Subject: Panel mount solid state relay for DC loads

Hello,

We build control panels for ovens and packing machines. Their DC heaters, valves and lamps switch so often that relay contacts wear out within months. We need a panel mount solid state relay, single pole and normally open, at 200,000 a year.

It must carry 25 A continuously at 5 to 220 V DC. When hot at full load it may drop 1.2 V at most, and when off it may leak 2 mA. Our controllers give 3 to 32 V DC and can spare 15 mA. At 1 V or less the relay must be off, and it must switch within 10 ms. Control side, load side and mounting face must be insulated from each other for 1,500 V AC. A light must show that control is present.

The relay bolts to our earthed heat sinks, which have two M4 threads 47.6 mm apart and hold 1.6 K/W to air at 40 °C. There is room for 70 x 50 mm and a height of 30 mm. The sinks hang on light clips, so please stay under 130 g.

Load wires are solid, up to 6 mm², or have M5 ring or fork lugs up to 10 mm wide. Our drivers are set to 2 N m there, and a wire must stand a pull of 80 N. Control wires go up to 2.5 mm², or M4 lugs 8 mm wide, at 1.2 N m. Nothing may fall out of a terminal while a wire is put in.

A hand brushing over the relay must not touch live screws, yet a driver must reach them for retightening. Whatever covers them must come off by hand but stay on against a lift of 5 N.

The panels are closed, but dusty and shaken by the machines. Plastics must be V-0.

Regards,
Panel engineering

The designer's answer:

**What the brief comes down to**

Three things set the design: getting the heat of 25 A out through an insulated face, holding four terminals against driver torque and wire pull, and keeping 220 V away from the control side and the earthed sink.

**1. A MOSFET does the switching**

An IGBT drops about 1.7 V, which breaks the 1.2 V limit and makes 25 x 1.7 = 43 W. A 600 V, 20 mOhm MOSFET in a TO-247 case has about 36 mOhm when hot: 25² x 0.036 = 22.5 W. With the posts, leads and board I allow 24 W, so the drop is 24 / 25 = 0.96 V.

On the customer's sink the base reaches 40 + 24 x 1.6 = 78 °C. I estimate 1.4 K/W from die to base, which puts the die near 110 °C.

**2. The transistor lies under the board**

The transistor could sit in an opening in the board, which would save height. Its 20 x 25 mm insulated seat would then take 500 mm² out of the 41 x 30 mm bay between the terminals, about 40%. The height isn't needed, so the board lies on top of the transistor and keeps that area for parts and wide copper. Of that area only a 9 mm square is cut out, for the transistor's screw.

The transistor is screwed down before its leads are soldered. The screw can then pull the case flat without straining the joints. A conical spring washer follows as the pad settles.

**3. An aluminium base, with a pad for insulation**

The base holds about 7 cm³ of metal. In copper it would weigh 44 g more and take the relay from 110 to about 154 g, over the limit. Copper would gain little: through 4.5 mm under a 500 mm² seat, A380 costs about 0.09 K/W, or 2 K.

A 0.5 mm ceramic-filled silicone pad insulates the transistor. It costs 24 x 0.0005 / (3 x 0.00033) = 12 K, which the die can afford at 110 °C, against the usual limit of 150 °C. It stands 2 mm beyond the case all round.

A boss at each end of the base stands in the housing's notch and carries the M4 head, so the mounting screws clamp metal only. One fixing is a 4.5 mm hole, the other a slot 6 mm long, which takes up pitch errors.

**4. Solid posts as terminals**

The M5 screw reaches 7.3 mm below the clamping face. A bent strip, tapped through, would need a dry pocket 5.4 mm deep in the resin. A brass post with a blind hole is that pocket, and neither solder nor resin can get in. Round the M5 thread the shank keeps 19 mm² of brass, so 25 A is 1.3 A/mm².

Each post stands on the board on a knurled collar, and its flatted head rises through the floor of a housing pocket. At 2 N m the output collar, 8 mm across and 1.8 high, shears the resin at 2,000 / (4 x 45) = 11 MPa, even without help from the flats.

An 80 N pull acts 3.3 mm above the resin, on a post buried 9.9 mm deep. Taking the 7 mm shank as the width, the resin sees 80 / (7 x 9.9) + 6 x 660 / (7 x 9.9²) = 7 MPa at its edge. The wire itself is held by friction: 2 N m gives about 2,000 N in the screw, and half of that on one wire, at 0.15 on two faces, holds 300 N.

**5. Clamps that open without coming apart**

The clamp plates are captive on the screws. Five turns lift the output plate 3.5 mm, enough for a 2.8 mm wire, with 3.3 mm of thread still engaged. The input plate lifts 3.0 mm, with 2.8 mm engaged. For a ring lug, screw and plate come out as one.

The pockets are 12.5 and 11 mm wide. The plates measure 14.7 and 13.3 mm across their rounded corners, so they can't turn.

**6. Resin instead of an open board**

Dust and vibration call for potting, and the posts need something to hold them. Epoxy rises to 12.5 mm above the base plate and covers the board by 2.9 mm. It enters through a 7 mm hole in the board and fills from below. Air leaves by four vents, by the board's cut corners and by a 0.4 mm gap round each post's head. At least 2.6 mm of resin lies between the posts and the base.

**7. A guard on rails**

The closed output screws end 1.9 mm below the housing's top. A guard lying flat there would not seat over a 2.8 mm wire. Side rails raise its plate by 1.2 mm, which gives 3.1 mm. Holes of 7 mm let the driver through. Over 6 mm² wire an output screw's head lies 1.5 mm below the plate's top, and a round 12 mm fingertip sinks 1.1 mm into a hole. The 0.4 mm left would be too little at 220 V, so collars 3.5 mm high stand round the output holes and make it 3.9 mm. Four barbs on sleeves in the mounting notches click into shallow dents.

**8. The control circuit**

A plain resistor that passes 7 mA with 1 V across it would pass over 200 mA at 32 V. A current limiter therefore holds the input at 12 mA or less. A voltage detector snaps the relay on near 2.6 V, well above the 1 V limit. Two couplers carry the signal across the insulation: one charges the gate quickly, the other holds it.

**Making the pieces, at 200,000 a year**

- Base: die cast in A380, faced underneath, tapped and nickel plated. It needs draft of 1.5 to 3 degrees.
- Housing: moulded in glass-filled PBT V-0, parted at its foot. The dents are shallow enough to strip, so no slides are needed.
- Lid and guard: moulded in clear polycarbonate V-0. Gaps in the lid's edge let the mould form its hooks without slides.
- Posts: cold headed in C260 brass, drilled, tapped and tinned.
- Pad and label: cut on steel-rule dies, the label after printing.
- Board: FR4, 1.6 mm, with heavy copper.
- Bought: transistor, its M3 x 10 screw and washer, lamp, circuit parts, and M4 x 8 and M5 x 9 terminal screws with captive plates.

**Assembly**

1. Lay pad and transistor on the base; drive the screw with its washer.
2. Separately, dip solder lamp and posts into the board, away from any plastic housing.
3. Lay the board on the transistor.
4. Apply sealant and set the housing over the posts.
5. Solder the transistor's leads through the housing's window.
6. Pour the resin and cure it level.
7. Snap in the lid and stick on the label.
8. Drive in the terminal screws with their plates; click on the guard.

**Check against the brief**

- 25 A at 5 to 220 V: to be tested.
- Drop of 1.2 V: 0.96 V worked out; to be tested hot.
- Leakage of 2 mA: 1.4 mA estimated; to be tested.
- Control at 3 to 32 V and 15 mA, off at 1 V: 12 mA at most by design; to be tested.
- Switching within 10 ms: slowest on a 5 V load, about 6 ms estimated; to be tested.
- Life under frequent switching: there are no contacts to wear. The heat of each switching and the fatigue of die and solder from heat cycles are still to be worked out, then tested.
- Insulation of 1,500 V AC: to be tested on every relay after potting.
- Light: a red lamp under a clear dot. It dims when the relay is hot, so its brightness is to be tested at full load.
- Fixings: met, two M4 at 47.6 mm.
- Size: met, 62 x 45 x 29.4 mm in a room of 70 x 50 x 30 mm.
- Mass: met, 110 g against 130 g.
- Wires and lugs: met; the plates lift 3.5 and 3.0 mm for wires of 2.8 and 1.8 mm, and the 12.5 and 11 mm pockets clear lugs of 10 and 8 mm.
- Torque and 80 N pull: 11 and 7 MPa in the resin worked out; to be tested on potted samples.
- Nothing falls out: met, with 3.3 and 2.8 mm of thread engaged at five turns.
- Cover from above: met for a round 12 mm fingertip, which stays 1.5 + 3.5 - 1.1 = 3.9 mm off the output screws over 6 mm² wire. A slimmer tip of 4 mm radius sinks 2.1 mm and stays 2.9 mm off. A pointed probe can still touch them. The jointed test finger of IEC 60529 is to be tried before release.
- Retightening with the cover on: met; the 7 mm holes over the screws pass a driver's usual 6 mm shank.
- Guard against 5 N: 15 to 20 N estimated; to be tested, as is taking it off by hand.
- Dust and vibration: potted; to be tested.
- V-0 plastics: V-0 grades are specified for housing, lid and guard, but their rating must be confirmed at the thinnest walls, about 1 mm; still to be confirmed for the label's film, the pad, the board and the epoxy.

**Weak spots**

- The relay can't break a fault current; it needs a fast fuse outside.
- Coils need a freewheel diode.
- The wire mouths stay open at the ends, so the relay belongs in a closed panel. While that is open for retightening, a hand can touch 220 V there. The load supply must be isolated before the panel is opened. This point stays open: the buyer has yet to say whether that can be relied on, and if not, the mouths need shrouds. The label's print, not in the model yet, is to give this warning, readable through the clear guard: "220 V DC. Isolate load supply before opening panel or touching terminals."
- The housing has no undercut in the resin. Only the bond of resin and sealant holds it down, and its pull-off force must be tested.
- A potted relay is replaced, not repaired.

design.py (build123d, millimetres) builds the pieces and their assembly, and ends with product, the parts list, where each made piece names the folder of its shop programs. Its other words: bodies: what moves as one, the first standing still; joins: how the copies of a body hold; joints: a tree, each at 0 in the pose drawn; flexible: thin and springy; stops: copies that meet at the end of a range; couples: gears, screws, belts and cables; order: each copy with the way it comes from, and how far; show: about six seconds of the product at work; stands: false if it is held, hung or bolted down; mounted: what a wall, door or bench holds; bends: pressed aside as the other moves; in_place: wound, tied or threaded where it sits; yearly: how many are made in a year; spec: the ratings, loads, sizes and flows of such a product; tools: tool points with their payload.

FILE: design.py
"""Panel-mount DC solid state relay: 3 to 32 V in at -y, 25 A at 5 to 220 V out at +y."""

from collections import namedtuple
from functools import cache
from math import radians, tan

from build123d import *


# Base. Its underside mates with a heat sink: SSR module pattern, two M4 at 47.6; the ears make it the long 62 mm kind
WIDTH = 45
CORNER_R = 1
BASE_L, BASE_T = 62, 2
FIX_PITCH, FIX_D, FIX_SLOT = 47.6, 4.5, 6
BOSS_W, BOSS_H = 9.4, 2.5
EAR_GAP = 8
CAST_DRAFT, CORE_DRAFT = 1.5, 3
PLINTH_H = 2.5  # seat of the transistor
RIB_W, RIB_L, RIB_H, SEAL_GAP = 1.5, 34, 1.5, 0.6  # ribs that take the resin's shear, with a gap for the sealant
ROOT_R = 0.5

# Housing. Heights count from its foot, the top of the base plate
HOUSING_L, HOUSING_H = 58, 21.5
WALL, DRAFT, PLAY, SLACK = 1.5, 0.5, 0.1, 0.2
END_WALL = 1.2
EDGE_R = 0.4
NOTCH_W = 9.8
FLOOR_Z = 13  # floor of the terminal pockets
HEAD_GAP = 0.4  # round the posts' heads, which stand up through the floors; it vents the ends as the resin rises
ROOF_Z, LEDGE_Z = 11.5, 19  # undersides of the floors and of the lid's ledge
BAY_L = 30  # tall room between the pockets
CORING_W, CORING_L = 12.5, 38  # coring beside the notches
WINDOW_W, WINDOW_L = 40, 27
RIDGE_W, RIDGE_Z = 6, 15  # catches for the lid

# Lid and label
LID_W, LID_L, LID_T, LID_PLAY = 42, 29, 1.2, 0.15
LABEL_T, LABEL_R, RECESS = 0.15, 0.5, 1.4
LAMP_AT, LAMP_WINDOW_D = (11, -7.5), 4.5
HOOK_PITCH, HOOK_W, HOOK_T, BARB, BARB_H, LEAD_IN = 26, 4, 1.1, 0.5, 1.2, 1

# Guard
GUARD_T, GUARD_HOLE_D = 1.2, 7
GUARD_COLLAR_H = 3.5  # collars round the output holes keep fingers off 220 V
RAIL_H = 1.2  # side rails carry the plate 3.1 clear of the output screws, so that it seats over 6 mm2 of wire
LIP_T, LIP_H = 1, 1.5
SLEEVE_T, SLEEVE_H = 1.1, 9
CATCH_Y, CATCH_Z, CATCH_HOLD, CATCH_LEAD = 27, -7, 35, 20  # barbs on the sleeves' legs click into dents in the notches
CATCH, DENT = (0.25, 0.3, 2.5), (0.28, 0.6, 3.5)  # reach, crest and length of each

# Terminals, for fork or ring lugs M4 (input) and M5 (output)
Terminal = namedtuple("Terminal", "end thread pitch screw_l neck pocket plate plate_hole shank shank_l tap_depth drill_depth head_d head_w")
INPUT = Terminal(end=-1, thread=4, pitch=0.7, screw_l=8, neck=3.5, pocket=11, plate=10, plate_hole=3.7,
                 shank=6, shank_l=6.5, tap_depth=7.4, drill_depth=9.5, head_d=11.5, head_w=9.5)
OUTPUT = Terminal(end=1, thread=5, pitch=0.8, screw_l=9, neck=4.4, pocket=12.5, plate=11, plate_hole=4.6,
                  shank=7, shank_l=7, tap_depth=8.5, drill_depth=10, head_d=13, head_w=11)
TERMINAL_X, TERMINAL_Y = 14, 22.75
POST_HEAD_L, POST_HEAD_H = 8.5, 3
COLLAR_STEP, COLLAR_H = 0.5, 1.8  # it stands on the board; its knurl is drawn plain
POST_CHAMFER, DRILL_POINT, TAP_LEAD = 0.4, 118, 0.2
PLATE_T, PLATE_R, BEAD_R, BEAD_H = 1.2, 1, 0.8, 0.5
NECK_L = 2.2  # the plate is captive between the head and the thread
PAN_D, PAN_H = 7, 2.6
HEX_AF, HEX_H, CROWN_H = 8, 3.5, 0.8

# Power transistor, JEDEC TO-247, with its pad, M3 screw and spring washer
FET_AT = (0, -8)
FET_W, FET_L, FET_H, FET_HOLE_D, FET_HOLE_IN = 16, 21, 5, 3.6, 6.2
LEAD_W, LEAD_T, LEAD_Z, LEAD_PITCH = 1.2, 0.6, 2.7, 5.45
LEADS = {"gate": (LEAD_PITCH, 18.5), "drain": (0, 20), "source": (-LEAD_PITCH, 18.5)}  # where each rises under the window, from the screw
FET_SCREW, FET_SCREW_L, FET_HEAD_D, FET_HEAD_H = 3, 10, 5.6, 2.4
WASHER_D, WASHER_HOLE_D, WASHER_T = 7, 3.2, 0.6
PAD_T, PAD_MARGIN, PAD_HOLE_D = 0.5, 2, 3.2

# Board, lamp and resin
BOARD_T, BOARD_L, BOARD_GAP = 1.6, 54.7, 0.5
BOARD_OPENING = 9
POUR_AT, POUR_D = (-14, 3), 7  # the nozzle goes through here and fills from the base up
VENT_AT, VENT_D, VENT_CORNER = (17.5, 16.5), 2.5, 3  # air leaves by four holes and by the cut corners
POST_SOLDER_GAP, LEAD_HOLE_D, LAMP_HOLE_D, LEAD_PROUD = 0.15, 1.8, 0.9, 1
LAMP_D, LAMP_H, LAMP_RIM_D, LAMP_RIM_H, LAMP_LEAD, LAMP_PITCH = 3, 5.2, 3.8, 1, 0.5, 2.54
RESIN_Z = 12.5
PACKAGES = {  # the room that each takes in the resin, with its leads
    "0805": (2, 1.3, 1.2), "1206": (3.2, 1.6, 1), "2010": (5, 2.5, 1.4), "SOD-123": (3.9, 1.8, 2.5), "SMC": (8.6, 6.2, 2.5),
    "SOT-23": (2.9, 2.9, 1.2), "SOT-23A": (2.9, 2.9, 1.9), "SOT-89": (4.8, 4.5, 1.2), "SO-4": (7.4, 3.9, 1.9), "MFP-4": (7.4, 3.6, 1.9),
}
BOARD_PARTS = {  # package, place, angle
    "D1": ("SOD-123", (18, -11.5), 270), "R1": ("1206", (15.2, -7), 90), "R2": ("0805", (12.8, -11.5), 180),
    "R7": ("1206", (7.6, -7), 90), "Q2": ("SOT-89", (-10.5, -4.8), 0), "Q3": ("SOT-23", (-17, -5.3), 180),
    "R3": ("0805", (-18.4, -9.2), 90), "R4": ("0805", (-14.4, -8.9), 270), "C1": ("0805", (-16.8, -12.9), 90),
    "U3": ("SOT-23A", (-8.6, -11.6), 270), "Q4": ("SOT-23", (-7.6, -15.6), 0), "R8": ("0805", (-11.6, -8.5), 180),
    "D8": ("SOD-123", (-13.2, -12.4), 0), "C3": ("0805", (-12.5, -15), 0), "C4": ("0805", (-16.4, -8.9), 270),
    "U1": ("SO-4", (16.5, 0), 90), "U2": ("MFP-4", (10, 0), 90),
    "R6": ("2010", (0, 6.6), 270), "D7": ("SOD-123", (4.5, 3.5), 180), "C2": ("0805", (-4.6, 3.9), 90),
    "D5": ("SOD-123", (-7.2, 4.6), 90), "D6": ("SOD-123", (13.6, 5.8), 180), "R5": ("0805", (9.2, 6.2), 180),
    "D3": ("SOD-123", (4.9, 6.2), 180), "D4": ("SMC", (14.8, 11.4), 0),
}

ROOM_W, ROOM_L = WIDTH - 2 * WALL, HOUSING_L - 2 * END_WALL
LEAN = HOUSING_H * tan(radians(DRAFT))  # what each wall leans in over its height
LID_Z = HOUSING_H - RECESS
FET_Z = PLINTH_H + PAD_T
BOARD_Z = FET_Z + FET_H  # the board lies on the transistor, which is screwed down before its leads are soldered
BOARD_TOP = BOARD_Z + BOARD_T
POST_H = COLLAR_H + POST_HEAD_H
FET_MIDDLE = FET_L / 2 - FET_HOLE_IN
PAD_W, PAD_L = FET_W + 2 * PAD_MARGIN, FET_L + 2 * PAD_MARGIN
SLEEVE_W = NOTCH_W + 2 * (LEAN - PLAY)
GUARD_W, GUARD_L = WIDTH - 2 * LEAN, HOUSING_L + 2 * (LIP_T + SLACK - LEAN)
GUARD_H = RAIL_H + GUARD_T
PLATE_Z = BOARD_TOP + POST_H + BEAD_H
UP = (Align.CENTER, Align.CENTER, Align.MIN)
DOWN = (Align.CENTER, Align.CENTER, Align.MAX)


def level(z):
    return Plane.XY.offset(z)


def hanging(z):
    """A level that faces down, for what is drafted downward."""
    return Plane((0, 0, z), x_dir=(-1, 0, 0), z_dir=(0, 0, -1))


def places(terminal):
    return [(side * TERMINAL_X, terminal.end * TERMINAL_Y) for side in (-1, 1)]


def lead_places():
    return {name: (FET_AT[0] + x, FET_AT[1] + y) for name, (x, y) in LEADS.items()}


def lamp_lead_places():
    return [(LAMP_AT[0], LAMP_AT[1] + side * LAMP_PITCH / 2) for side in (-1, 1)]


def notches(width, outward=0):
    """Two U shapes round the fixing screws, open to the ends."""
    with BuildSketch() as shapes:
        with GridLocations(0, FIX_PITCH + 2 * (width + outward), 1, 2):
            SlotCenterToCenter(2 * width, width, rotation=90)
    return shapes.sketch


def head_outline(terminal, gap=0):
    with BuildSketch() as outline:
        Circle(terminal.head_d / 2 + gap)
        Rectangle(terminal.head_w + 2 * gap, POST_HEAD_L + 2 * gap, mode=Mode.INTERSECT)
    return outline.sketch


def catches(reach, crest, length):
    """A bar across each notch with a barb at both ends: its holding face is above, its lead-in below."""
    root, hold, lead = SLEEVE_W / 2, reach / tan(radians(CATCH_HOLD)), reach / tan(radians(CATCH_LEAD))
    with BuildPart() as bars:
        with BuildSketch(Plane.XZ.offset(CATCH_Y)), Locations((0, CATCH_Z)):
            Polygon((0, -hold - crest - lead), (root, -hold - crest - lead), (root + reach, -hold - crest),
                    (root + reach, -hold), (root, 0), (0, 0), align=None)
        extrude(amount=length / 2, both=True)
        mirror(about=Plane.YZ)
        mirror(about=Plane.XZ)
    return bars.part


def cross_recess(span, depth):
    """The room of a cross recess, from z = 0 down."""
    with BuildPart() as recess:
        with BuildSketch():
            Rectangle(span, span / 4)
            Rectangle(span / 4, span)
            RegularPolygon(span / 3, 4)
        extrude(amount=-depth)
        Cone(span / 6, span / 2, depth, align=DOWN, mode=Mode.INTERSECT)
    return recess.part


@cache
def make_base(stock=0):
    """Die casting; stock is what the underside carries before it is faced."""
    with BuildPart() as base:
        with BuildSketch():
            RectangleRounded(WIDTH, BASE_L, CORNER_R)
            with GridLocations(0, BASE_L, 1, 2):
                Rectangle(EAR_GAP, BASE_L - HOUSING_L, mode=Mode.SUBTRACT)
        extrude(amount=BASE_T, taper=CAST_DRAFT)
        with BuildSketch():
            add(notches(BOSS_W))
            Rectangle(WIDTH, HOUSING_L, mode=Mode.INTERSECT)
        extrude(amount=BASE_T + BOSS_H, taper=CAST_DRAFT)
        fronts = base.edges().filter_by(Axis.X).group_by(Axis.Z)[-1]
        fillet(fronts, CORNER_R)
        with BuildSketch(level(BASE_T)):
            with GridLocations(ROOM_W - RIB_W - 2 * SEAL_GAP, 0, 2, 1):
                SlotOverall(RIB_L, RIB_W, rotation=90)
        extrude(amount=RIB_H, taper=CORE_DRAFT)
        fillet(base.edges(Select.LAST).group_by(Axis.Z)[0], ROOT_R)
        with BuildSketch(level(BASE_T)):
            with Locations((FET_AT[0], FET_AT[1] + FET_MIDDLE)):
                RectangleRounded(PAD_W, PAD_L, PAD_MARGIN)
        extrude(amount=PLINTH_H, taper=CORE_DRAFT)
        fillet(base.edges(Select.LAST).group_by(Axis.Z)[0], ROOT_R)
        flare = 2 * (BASE_T + BOSS_H) * tan(radians(CORE_DRAFT))
        with BuildSketch(hanging(BASE_T + BOSS_H)):
            with Locations((0, -FIX_PITCH / 2)):
                Circle((FIX_D + flare) / 2)
            with Locations((0, FIX_PITCH / 2)):
                SlotOverall(FIX_SLOT + flare, FIX_D + flare, rotation=90)
        extrude(amount=BASE_T + BOSS_H, taper=CORE_DRAFT, mode=Mode.SUBTRACT)
        if stock:
            extrude(base.faces().sort_by(Axis.Z)[0], stock)
        else:
            with Locations(FET_AT):
                Hole(FET_SCREW / 2)  # tapped M3
    return base.part


@cache
def housing_room():
    """The inside of the housing: low under the pockets, tall between them."""
    with BuildPart() as room:
        with BuildSketch() as plan:
            RectangleRounded(ROOM_W, ROOM_L, CORNER_R - EDGE_R)
            add(notches(NOTCH_W + 2 * WALL), mode=Mode.SUBTRACT)
        extrude(amount=ROOF_Z, taper=DRAFT)
        fillet(room.edges().group_by(Axis.Z)[-1], EDGE_R)
        with BuildSketch():
            Rectangle(ROOM_W, BAY_L)
            Rectangle(CORING_W, CORING_L)
            add(plan.sketch, mode=Mode.INTERSECT)
        extrude(amount=LEDGE_Z, taper=DRAFT)
        fillet(room.edges().group_by(Axis.Z)[-1], EDGE_R)
        with BuildSketch(level(ROOF_Z - EDGE_R)):  # openings for the posts' heads
            for terminal in (INPUT, OUTPUT):
                with Locations(*places(terminal)):
                    add(head_outline(terminal, HEAD_GAP))
        extrude(amount=FLOOR_Z - ROOF_Z + EDGE_R, taper=DRAFT)
        with BuildSketch(hanging(LEDGE_Z)):  # ridges for the lid's hooks
            with GridLocations(HOOK_PITCH, WINDOW_L + 2 * WALL, 2, 2):
                Rectangle(RIDGE_W, 2 * WALL)
        extrude(amount=LEDGE_Z - RIDGE_Z, taper=DRAFT, mode=Mode.SUBTRACT)
    return room.part


@cache
def make_housing():
    with BuildPart() as housing:
        with BuildSketch():
            RectangleRounded(WIDTH, HOUSING_L, CORNER_R)
            add(notches(NOTCH_W), mode=Mode.SUBTRACT)
        extrude(amount=HOUSING_H, taper=DRAFT)
        fillet(housing.edges().group_by(Axis.Z)[-1], EDGE_R)
        with BuildSketch(hanging(HOUSING_H)):  # terminal pockets, open to the ends
            for terminal in (INPUT, OUTPUT):
                with Locations(*places(terminal)), Locations((0, terminal.end * terminal.pocket / 2)):
                    RectangleRounded(terminal.pocket, 2 * terminal.pocket, EDGE_R)
        extrude(amount=HOUSING_H - FLOOR_Z, taper=DRAFT, mode=Mode.SUBTRACT)
        with BuildSketch(hanging(HOUSING_H)):
            Rectangle(LID_W + 2 * LID_PLAY, LID_L + 2 * LID_PLAY)
        extrude(amount=RECESS, taper=DRAFT, mode=Mode.SUBTRACT)
        with BuildSketch(level(LID_Z)):
            RectangleRounded(WINDOW_W, WINDOW_L, CORNER_R)
        extrude(amount=LEDGE_Z - LID_Z, mode=Mode.SUBTRACT)
        add(housing_room(), mode=Mode.SUBTRACT)
        with Locations(level(HOUSING_H)):
            add(catches(*DENT), mode=Mode.SUBTRACT)
    return housing.part


def hook_windows():
    """Gaps in the lid's edge over the barbs; the label covers them."""
    with BuildPart() as gaps:
        with BuildSketch(hanging(LID_T)):
            with GridLocations(HOOK_PITCH, WINDOW_L - 2 * PLAY + 2 * WALL, 2, 2):
                Rectangle(HOOK_W + 2 * BARB, 2 * WALL)
        extrude(amount=LID_T + LID_Z - RIDGE_Z + PLAY, taper=DRAFT)
    return gaps.part


def make_lid():
    """Clear and unpierced: the label covers all of it but the lamp's dot, which stands flush with the label."""
    with BuildPart() as lid:
        with BuildSketch():
            RectangleRounded(LID_W, LID_L, EDGE_R)
        extrude(amount=LID_T)
        with Locations((*LAMP_AT, LID_T)):
            Cylinder(LAMP_WINDOW_D / 2 - PLAY, LABEL_T, align=UP)
        with BuildSketch(hanging(0)):
            with GridLocations(HOOK_PITCH, WINDOW_L - 2 * PLAY - HOOK_T + BARB, 2, 2):
                Rectangle(HOOK_W, HOOK_T + BARB)
        extrude(amount=LID_Z - RIDGE_Z + PLAY + BARB_H, taper=DRAFT)
        roots = lid.edges(Select.LAST).filter_by(Axis.X).group_by(Axis.Z)[-1].group_by(Axis.Y)
        fillet(roots[1] + roots[2], ROOT_R)
        tips = lid.edges().filter_by(Axis.X).group_by(Axis.Z)[0].group_by(Axis.Y)
        for edge in tips[0] + tips[-1]:
            end = lid.faces().filter_by(Plane.XY).sort_by_distance(edge.center())[0]
            chamfer(edge, BARB, LEAD_IN, reference=end)
        add(hook_windows(), mode=Mode.SUBTRACT)
    return lid.part


def make_label():
    with BuildPart() as label:
        with BuildSketch():
            RectangleRounded(LID_W, LID_L, LABEL_R)
            with Locations(LAMP_AT):
                Circle(LAMP_WINDOW_D / 2, mode=Mode.SUBTRACT)
        extrude(amount=LABEL_T)
    return label.part


def sleeve_bores():
    with BuildPart() as bores:
        with BuildSketch(hanging(GUARD_H)):
            add(notches(SLEEVE_W - 2 * SLEEVE_T, outward=PLAY))
        extrude(amount=GUARD_H + SLEEVE_H, taper=DRAFT)
    return bores.part


def make_guard():
    """Its side rails stand on z = 0."""
    with BuildPart() as guard:
        with BuildSketch(hanging(GUARD_H)):
            RectangleRounded(GUARD_W, GUARD_L, CORNER_R)
        extrude(amount=GUARD_H + LIP_H, taper=DRAFT)
        Box(WIDTH, GUARD_L - 2 * LIP_T, LIP_H, align=DOWN, mode=Mode.SUBTRACT)
        Box(GUARD_W - 2 * GUARD_T, GUARD_L - 2 * LIP_T, RAIL_H, align=UP, mode=Mode.SUBTRACT)
        with BuildSketch(hanging(RAIL_H)):
            add(notches(SLEEVE_W, outward=PLAY))
            Rectangle(WIDTH, GUARD_L - 2 * GUARD_T * tan(radians(DRAFT)), mode=Mode.INTERSECT)
        extrude(amount=RAIL_H + SLEEVE_H, taper=DRAFT)
        roots = guard.edges().filter_by_position(Axis.Z, RAIL_H - PLAY, RAIL_H + PLAY).filter_by_position(Axis.X, -TERMINAL_X, TERMINAL_X)
        fillet(roots, EDGE_R)
        with Locations(level(RAIL_H)), GridLocations(0, 2 * CATCH_Y, 1, 2):  # lands without draft, over which the barbs strip from the mould
            Box(SLEEVE_W, CATCH[-1], RAIL_H - CATCH_Z, align=DOWN)
        add(catches(*CATCH))
        add(sleeve_bores(), mode=Mode.SUBTRACT)
        collar_r = GUARD_HOLE_D / 2 + GUARD_T
        with Locations(level(GUARD_H)), Locations(*places(OUTPUT)):
            Cone(collar_r, collar_r - GUARD_COLLAR_H * tan(radians(DRAFT)), GUARD_COLLAR_H, align=UP)
        with BuildSketch(hanging(GUARD_H + GUARD_COLLAR_H)):
            with Locations(*places(INPUT), *places(OUTPUT)):
                Circle(GUARD_HOLE_D / 2)
        extrude(amount=GUARD_COLLAR_H + GUARD_T, taper=DRAFT, mode=Mode.SUBTRACT)
    return guard.part


def make_terminal(terminal, tapped=True):
    """It is soldered into the open board, whose top is z = 0; the head's flats and the knurled collar pass the torque to housing and resin."""
    with BuildPart() as post:
        with BuildSketch(level(COLLAR_H)):
            add(head_outline(terminal))
        extrude(amount=POST_HEAD_H)
        Cylinder(terminal.shank / 2 + COLLAR_STEP, COLLAR_H, align=UP)
        Cylinder(terminal.shank / 2, terminal.shank_l, align=DOWN)
        chamfer(post.edges().sort_by(Axis.Z)[0], POST_CHAMFER)
        if tapped:  # blind, so that no solder or resin gets in
            core_r = (terminal.thread - terminal.pitch) / 2
            with Locations(level(POST_H)):
                CounterSinkHole(terminal.thread / 2, terminal.thread / 2 + TAP_LEAD, terminal.tap_depth, counter_sink_angle=90)
                Hole(core_r, terminal.drill_depth)
            with Locations(level(POST_H - terminal.drill_depth)):
                Cone(0, core_r, core_r / tan(radians(DRILL_POINT / 2)), align=DOWN, mode=Mode.SUBTRACT)
    return post.part


def beaded_sheet(size):
    """A square of strip with two crossed beads pressed down, which bite on the wire."""
    axis_z = PLATE_T + BEAD_R - BEAD_H
    with BuildPart() as sheet:
        Box(size, size, PLATE_T, align=UP)
        with Locations(level(axis_z)), PolarLocations(0, 2, angular_range=180):
            Cylinder(BEAD_R + PLATE_T, size, rotation=(90, 0, 0))
            Cylinder(BEAD_R, size, rotation=(90, 0, 0), mode=Mode.SUBTRACT)
        split(bisect_by=level(PLATE_T), keep=Keep.BOTTOM)
    return sheet.part


def make_clamp_plate(terminal):
    """It is put on the screw before the thread is rolled, so its hole is smaller than the thread."""
    with BuildPart() as plate:
        add(beaded_sheet(terminal.plate))
        fillet(plate.edges().filter_by(Axis.Z), PLATE_R)
        Hole(terminal.plate_hole / 2)
    return plate.part


def make_pan_screw(thread, length, head_d, head_h):
    with BuildPart() as screw:
        Cylinder(head_d / 2, head_h, align=UP)
        fillet(screw.edges().sort_by(Axis.Z)[-1], head_h * 0.4)
        Cylinder(thread / 2, length, align=DOWN)
        chamfer(screw.edges().sort_by(Axis.Z)[0], thread / 10)
        with Locations(level(head_h)):
            add(cross_recess(1.15 * thread, 0.55 * thread), mode=Mode.SUBTRACT)
    return screw.part


def make_transistor_screw():
    return make_pan_screw(FET_SCREW, FET_SCREW_L, FET_HEAD_D, FET_HEAD_H)


def make_transistor_washer():
    # A conical spring washer, which follows as the pad settles; drawn flat
    with BuildPart() as washer:
        Cylinder(WASHER_D / 2, WASHER_T, align=UP)
        Hole(WASHER_HOLE_D / 2)
    return washer.part


def neck_groove(terminal):
    """Under its head a terminal screw keeps the size of its blank."""
    with BuildPart() as groove:
        Cylinder(terminal.thread / 2, NECK_L, align=DOWN)
        Hole(terminal.neck / 2)
    return groove.part


def make_input_screw():
    return make_pan_screw(INPUT.thread, INPUT.screw_l, PAN_D, PAN_H) - neck_groove(INPUT)


def make_output_screw():
    with BuildPart() as screw:
        with BuildSketch():
            RegularPolygon(HEX_AF / 2, 6, major_radius=False)
        extrude(amount=HEX_H - CROWN_H)
        Cylinder(HEX_AF / 2 - PLAY, HEX_H, align=UP)
        fillet(screw.edges().sort_by(Axis.Z)[-1], CROWN_H - PLAY)
        Cylinder(OUTPUT.thread / 2, OUTPUT.screw_l, align=DOWN)
        chamfer(screw.edges().sort_by(Axis.Z)[0], OUTPUT.thread / 10)
        add(neck_groove(OUTPUT), mode=Mode.SUBTRACT)
        with Locations(level(HEX_H)):
            add(cross_recess(OUTPUT.thread, OUTPUT.thread / 2), mode=Mode.SUBTRACT)
    return screw.part


def make_thermal_pad():
    with BuildPart() as pad:
        with BuildSketch():
            with Locations((0, FET_MIDDLE)):
                RectangleRounded(PAD_W, PAD_L, PAD_MARGIN)
            Circle(PAD_HOLE_D / 2, mode=Mode.SUBTRACT)
        extrude(amount=PAD_T)
    return pad.part


def make_power_transistor():
    """Its screw hole is the origin; the leads are bent up into the board."""
    with BuildPart() as fet:
        with Locations((0, FET_MIDDLE)):
            Box(FET_W, FET_L, FET_H, align=UP)
        Hole(FET_HOLE_D / 2)
        for x, y in LEADS.values():
            with BuildSketch(Plane.YZ.offset(x)):
                with BuildLine():
                    FilletPolyline((FET_L - FET_HOLE_IN, LEAD_Z), (y, LEAD_Z), (y, BOARD_TOP + LEAD_PROUD - FET_Z), radius=LEAD_W)
                trace(line_width=LEAD_T)
            extrude(amount=LEAD_W / 2, both=True)
    return fet.part


def make_led():
    """Its rim sits on the board."""
    with BuildPart() as lamp:
        Cylinder(LAMP_D / 2, LAMP_H - LAMP_D / 2, align=UP)
        with Locations(level(LAMP_H - LAMP_D / 2)):
            Sphere(LAMP_D / 2)
        Cylinder(LAMP_RIM_D / 2, LAMP_RIM_H, align=UP)
        with GridLocations(0, LAMP_PITCH, 1, 2):
            Box(LAMP_LEAD, LAMP_LEAD, BOARD_T + LEAD_PROUD, align=DOWN)
    return lamp.part


def make_board(drilled=True):
    with BuildPart() as board:
        with BuildSketch() as outline:
            Rectangle(ROOM_W - 2 * BOARD_GAP, BOARD_L)
            add(notches(NOTCH_W + 2 * (WALL + BOARD_GAP)), mode=Mode.SUBTRACT)
            corners = outline.vertices().group_by(Axis.Y)
            chamfer(corners[0] + corners[-1], VENT_CORNER)
            with Locations(FET_AT):  # clears the transistor's screw
                RectangleRounded(BOARD_OPENING, BOARD_OPENING, CORNER_R, mode=Mode.SUBTRACT)
            with Locations(POUR_AT):
                Circle(POUR_D / 2, mode=Mode.SUBTRACT)
            with GridLocations(2 * VENT_AT[0], 2 * VENT_AT[1], 2, 2):
                Circle(VENT_D / 2, mode=Mode.SUBTRACT)
        extrude(amount=BOARD_T)
        if drilled:
            for terminal in (INPUT, OUTPUT):
                with Locations(*places(terminal)):
                    Hole(terminal.shank / 2 + POST_SOLDER_GAP)
            with Locations(*lead_places().values()):
                Hole(LEAD_HOLE_D / 2)
            with Locations(*lamp_lead_places()):
                Hole(LAMP_HOLE_D / 2)
    return board.part


def make_potting():
    """Resin fills the housing round all that stands in it."""
    with BuildPart() as potting:
        add(housing_room())
        split(bisect_by=level(RESIN_Z), keep=Keep.BOTTOM)
        with Locations(level(-BASE_T)):
            add(make_base(), mode=Mode.SUBTRACT)
        with Locations(level(BOARD_Z)):
            add(make_board(drilled=False), mode=Mode.SUBTRACT)
        for terminal in (INPUT, OUTPUT):
            with Locations(level(BOARD_TOP)), Locations(*places(terminal)):
                add(make_terminal(terminal, tapped=False), mode=Mode.SUBTRACT)
        for z, piece in ((PLINTH_H, make_thermal_pad()), (FET_Z, make_power_transistor()),
                         (BOARD_Z, make_transistor_washer()), (BOARD_Z + WASHER_T, make_transistor_screw())):
            with Locations((*FET_AT, z)):
                add(piece, mode=Mode.SUBTRACT)
        with Locations((*LAMP_AT, BOARD_TOP)):
            add(make_led(), mode=Mode.SUBTRACT)
        for package, xy, angle in BOARD_PARTS.values():
            with Locations((*xy, BOARD_TOP)):
                Box(*PACKAGES[package], rotation=(0, 0, angle), align=UP, mode=Mode.SUBTRACT)
    return potting.solids().sort_by(SortBy.VOLUME)[-1]


def at(z, xy=(0, 0)):
    """A place so high over the housing's foot."""
    return Location((*xy, BASE_T + z))


if __name__ == "__main__":
    input_post, output_post = make_terminal(INPUT), make_terminal(OUTPUT)
    input_plate, output_plate = make_clamp_plate(INPUT), make_clamp_plate(OUTPUT)
    input_screw, output_screw = make_input_screw(), make_output_screw()
    assembly = Compound(children=[
        Location() * make_base(),  # Base-1
        at(0) * make_housing(),  # Housing-1
        at(PLINTH_H, FET_AT) * make_thermal_pad(),  # Thermal pad-1
        at(FET_Z, FET_AT) * make_power_transistor(),  # Power transistor-1
        at(BOARD_Z, FET_AT) * make_transistor_washer(),  # Transistor washer-1
        at(BOARD_Z + WASHER_T, FET_AT) * make_transistor_screw(),  # Transistor screw-1
        at(BOARD_Z) * make_board(),  # Board-1
        at(BOARD_TOP, LAMP_AT) * make_led(),  # LED-1
        at(0) * make_potting(),  # Potting-1
        at(LID_Z) * make_lid(),  # Lid-1
        at(LID_Z + LID_T) * make_label(),  # Label-1
        at(HOUSING_H) * make_guard(),  # Guard-1
        *[at(BOARD_TOP, xy) * input_post for xy in places(INPUT)],  # Input terminal
        *[at(BOARD_TOP, xy) * output_post for xy in places(OUTPUT)],  # Output terminal
        *[at(PLATE_Z, xy) * input_plate for xy in places(INPUT)],  # Input clamp plate
        *[at(PLATE_Z, xy) * output_plate for xy in places(OUTPUT)],  # Output clamp plate
        *[at(PLATE_Z + PLATE_T, xy) * input_screw for xy in places(INPUT)],  # Input screw
        *[at(PLATE_Z + PLATE_T, xy) * output_screw for xy in places(OUTPUT)],  # Output screw
    ])

Z = [0, 0, 1]
OPEN_TURNS = 5  # of a terminal screw, to take a wire
POSTS, PLATES, SCREWS = ([f"{side} {kind}-{n}" for side in ("Input", "Output") for n in (1, 2)] for kind in ("terminal", "clamp plate", "screw"))
POTTED = ["Base-1", "Housing-1", "Board-1", "Power transistor-1", "Transistor washer-1", "Transistor screw-1", "LED-1", *POSTS]
INPUT_SEMS = "SEMS terminal screw M4x8, cross-recessed pan head, with captive square clamp plate"
OUTPUT_SEMS = "SEMS terminal screw M5x9, cross-recessed hexagon head, with captive square clamp plate"
CLAMPS = [(terminal, xy) for terminal in (INPUT, OUTPUT) for xy in places(terminal)]


def male_thread(terminal):
    return [{"male": True, "d": terminal.thread, "pitch": terminal.pitch, "from": [0, 0, -NECK_L], "to": [0, 0, -terminal.screw_l]}]


joints = [{"name": "guard", "type": "slide", "on": "frame", "moves": "guard", "at": [0, 0, BASE_T + HOUSING_H], "axis": Z,
           "range": [0, SLEEVE_H], "comes_out": True, "holds_by": ["Guard-1", "Housing-1"]}]
stops = [{"joint": "guard", "at": 0, "between": ["Guard-1", "Housing-1"]}]
couples = []
for (terminal, xy), post, plate, screw in zip(CLAMPS, POSTS, PLATES, SCREWS):
    turns = round(terminal.screw_l / terminal.pitch)
    where = {"on": "frame", "at": [*xy, BASE_T + PLATE_Z], "axis": Z, "comes_out": True, "after": {"guard": SLEEVE_H}}
    joints += [
        {"name": screw, "type": "screw", "moves": screw, **where, "pitch": terminal.pitch, "range": [0, 360 * turns]},
        {"name": plate, "type": "slide", "moves": plate, **where, "range": [0, terminal.pitch * turns]},
    ]
    stops += [{"joint": joint, "at": 0, "between": [plate, post]} for joint in (screw, plate)]
    # The thread's shoulder lifts the plate and the head drives it down, with 0.5 of play between them
    couples.append({"follows": plate, "drive": screw, "ratio": terminal.pitch / 360, "between": [plate, screw]})

product = {
    "name": "Panel-mount DC solid state relay, 25 A",
    "yearly": 200000,
    "pieces": {
        "Base": {"folder": "base", "material": "aluminium A380", "finish": "nickel"},
        "Housing": {"folder": "housing", "material": "PBT-GF30 V0", "finish": "#e0dcd6 plastic"},
        "Lid": {"folder": "lid", "material": "PC V0", "finish": "clear"},
        "Label": {"folder": "label", "material": "polyester film", "finish": "white plastic"},  # its print, with the warning to isolate the load supply, is not drawn
        "Guard": {"folder": "guard", "material": "PC V0", "finish": "clear", "flexible": True},  # only the sleeves' legs spring
        "Input terminal": {"folder": "input_terminal", "material": "brass C260", "finish": "tin"},
        "Output terminal": {"folder": "output_terminal", "material": "brass C260", "finish": "tin"},
        "Thermal pad": {"folder": "thermal_pad", "material": "silicone", "finish": "#6fb4dc rubber"},  # ceramic filled on glass cloth, 3 W/mK
        "Board": {"folder": "board", "material": "FR4", "finish": "green"},
        "Potting": {"folder": "potting", "material": "cast epoxy", "finish": "black plastic"},
        "Input screw": {"bought": INPUT_SEMS, "material": "steel", "finish": "nickel", "threads": male_thread(INPUT)},
        "Input clamp plate": {"bought": INPUT_SEMS, "material": "steel", "finish": "nickel"},
        "Output screw": {"bought": OUTPUT_SEMS, "material": "steel", "finish": "nickel", "threads": male_thread(OUTPUT)},
        "Output clamp plate": {"bought": OUTPUT_SEMS, "material": "steel", "finish": "nickel"},
        "Transistor screw": {"bought": "ISO7045 M3x10"},
        "Transistor washer": {"bought": "DIN 6796 conical spring washer M3", "material": "spring steel", "finish": "blackened steel"},
        "Power transistor": {"bought": "N-channel MOSFET TO-247, 600 V 100 A 20 mOhm, 23 W at 25 A", "material": "copper in epoxy", "finish": "black plastic", "grams": 6},
        "LED": {"bought": "red low-current LED 3 mm, clear lens, 1.8 V 2 mA", "material": "epoxy", "finish": "clear", "grams": 0.15},
    },
    "bodies": {"frame": ["Base-1"], "guard": ["Guard-1"], **{copy: [copy] for copy in PLATES + SCREWS}},
    "joins": [
        *[[post, "Board-1", "solder"] for post in POSTS],
        ["Power transistor-1", "Board-1", "solder"],
        ["LED-1", "Board-1", "solder"],
        ["Housing-1", "Base-1", "glue"],  # a bead of silicone keeps the resin in; it is not drawn
        *[["Potting-1", copy, "glue"] for copy in POTTED],
        ["Lid-1", "Housing-1", "snap"],
        ["Label-1", "Lid-1", "glue"],
    ],
    "joints": joints,
    "stops": stops,
    "couples": couples,
    "bends": [["Guard-1", "Housing-1"]],  # the sleeves' legs spring inward until their barbs find the dents
    "order": [
        {"put": ["Base-1"]},
        {"put": ["Thermal pad-1"], "from": Z, "travel": 10},
        {"put": ["Power transistor-1"], "from": Z, "travel": 10},
        {"put": ["Transistor washer-1"], "from": Z, "travel": 10},
        {"put": ["Transistor screw-1"], "from": Z, "travel": 15},
        {"group": "circuit", "steps": [  # lamp and posts are dip soldered, away from the housing
            {"put": ["Board-1"]},
            {"put": ["LED-1"], "from": Z, "travel": 10},
            {"put": POSTS, "from": Z, "travel": 10},
        ]},
        {"put": ["@circuit"], "from": Z, "travel": 15},
        {"put": ["Housing-1"], "from": Z, "travel": 20},  # it centres the posts; then the transistor's leads are soldered through its window
        {"put": ["Potting-1"], "in_place": "poured"},
        {"put": ["Lid-1"], "from": Z, "travel": 10},
        {"put": ["Label-1"], "from": Z, "travel": 5},
        *[{"put": [screw, plate], "from": Z, "travel": 20} for screw, plate in zip(SCREWS, PLATES)],
        {"put": ["Guard-1"], "from": Z, "travel": 12},
    ],
    "show": [
        {"move": {"guard": SLEEVE_H}, "seconds": 0.8},
        {"move": dict.fromkeys(SCREWS, 360 * OPEN_TURNS), "seconds": 1.4},
        {"move": dict.fromkeys(SCREWS, 0), "seconds": 1.4},
        {"move": {"guard": 0}, "seconds": 0.8},
        {"light": True, "seconds": 1.6},
    ],
    "stands": False,
    "mounted": ["Base-1"],
    "spec": {
        # The output's ratings; the input takes 3 to 32 V. The load needs a fast fuse outside, and the base is earthed by the sink
        "volts": 220, "amps": 25, "watts_lost": 24, "cooling": "heat sink, 1.6 K/W", "grams": 110,
        "size": [BASE_L, WIDTH, BASE_T + HOUSING_H + GUARD_H + GUARD_COLLAR_H],
        "loads": [
            {"joint": "Input screw-1", "newton_metres": 1.2},  # tightening
            {"joint": "Output screw-1", "newton_metres": 2},
            {"on": "Output terminal-1", "newtons": 80, "way": [0, 1, 0]},  # pull on a 6 mm2 wire
        ],
        "mates": [["Base-1", "module SSR"]],
        "swap": {"pull": Z, "grip": "Housing-1", "live": False, "tools": True},
    },
}
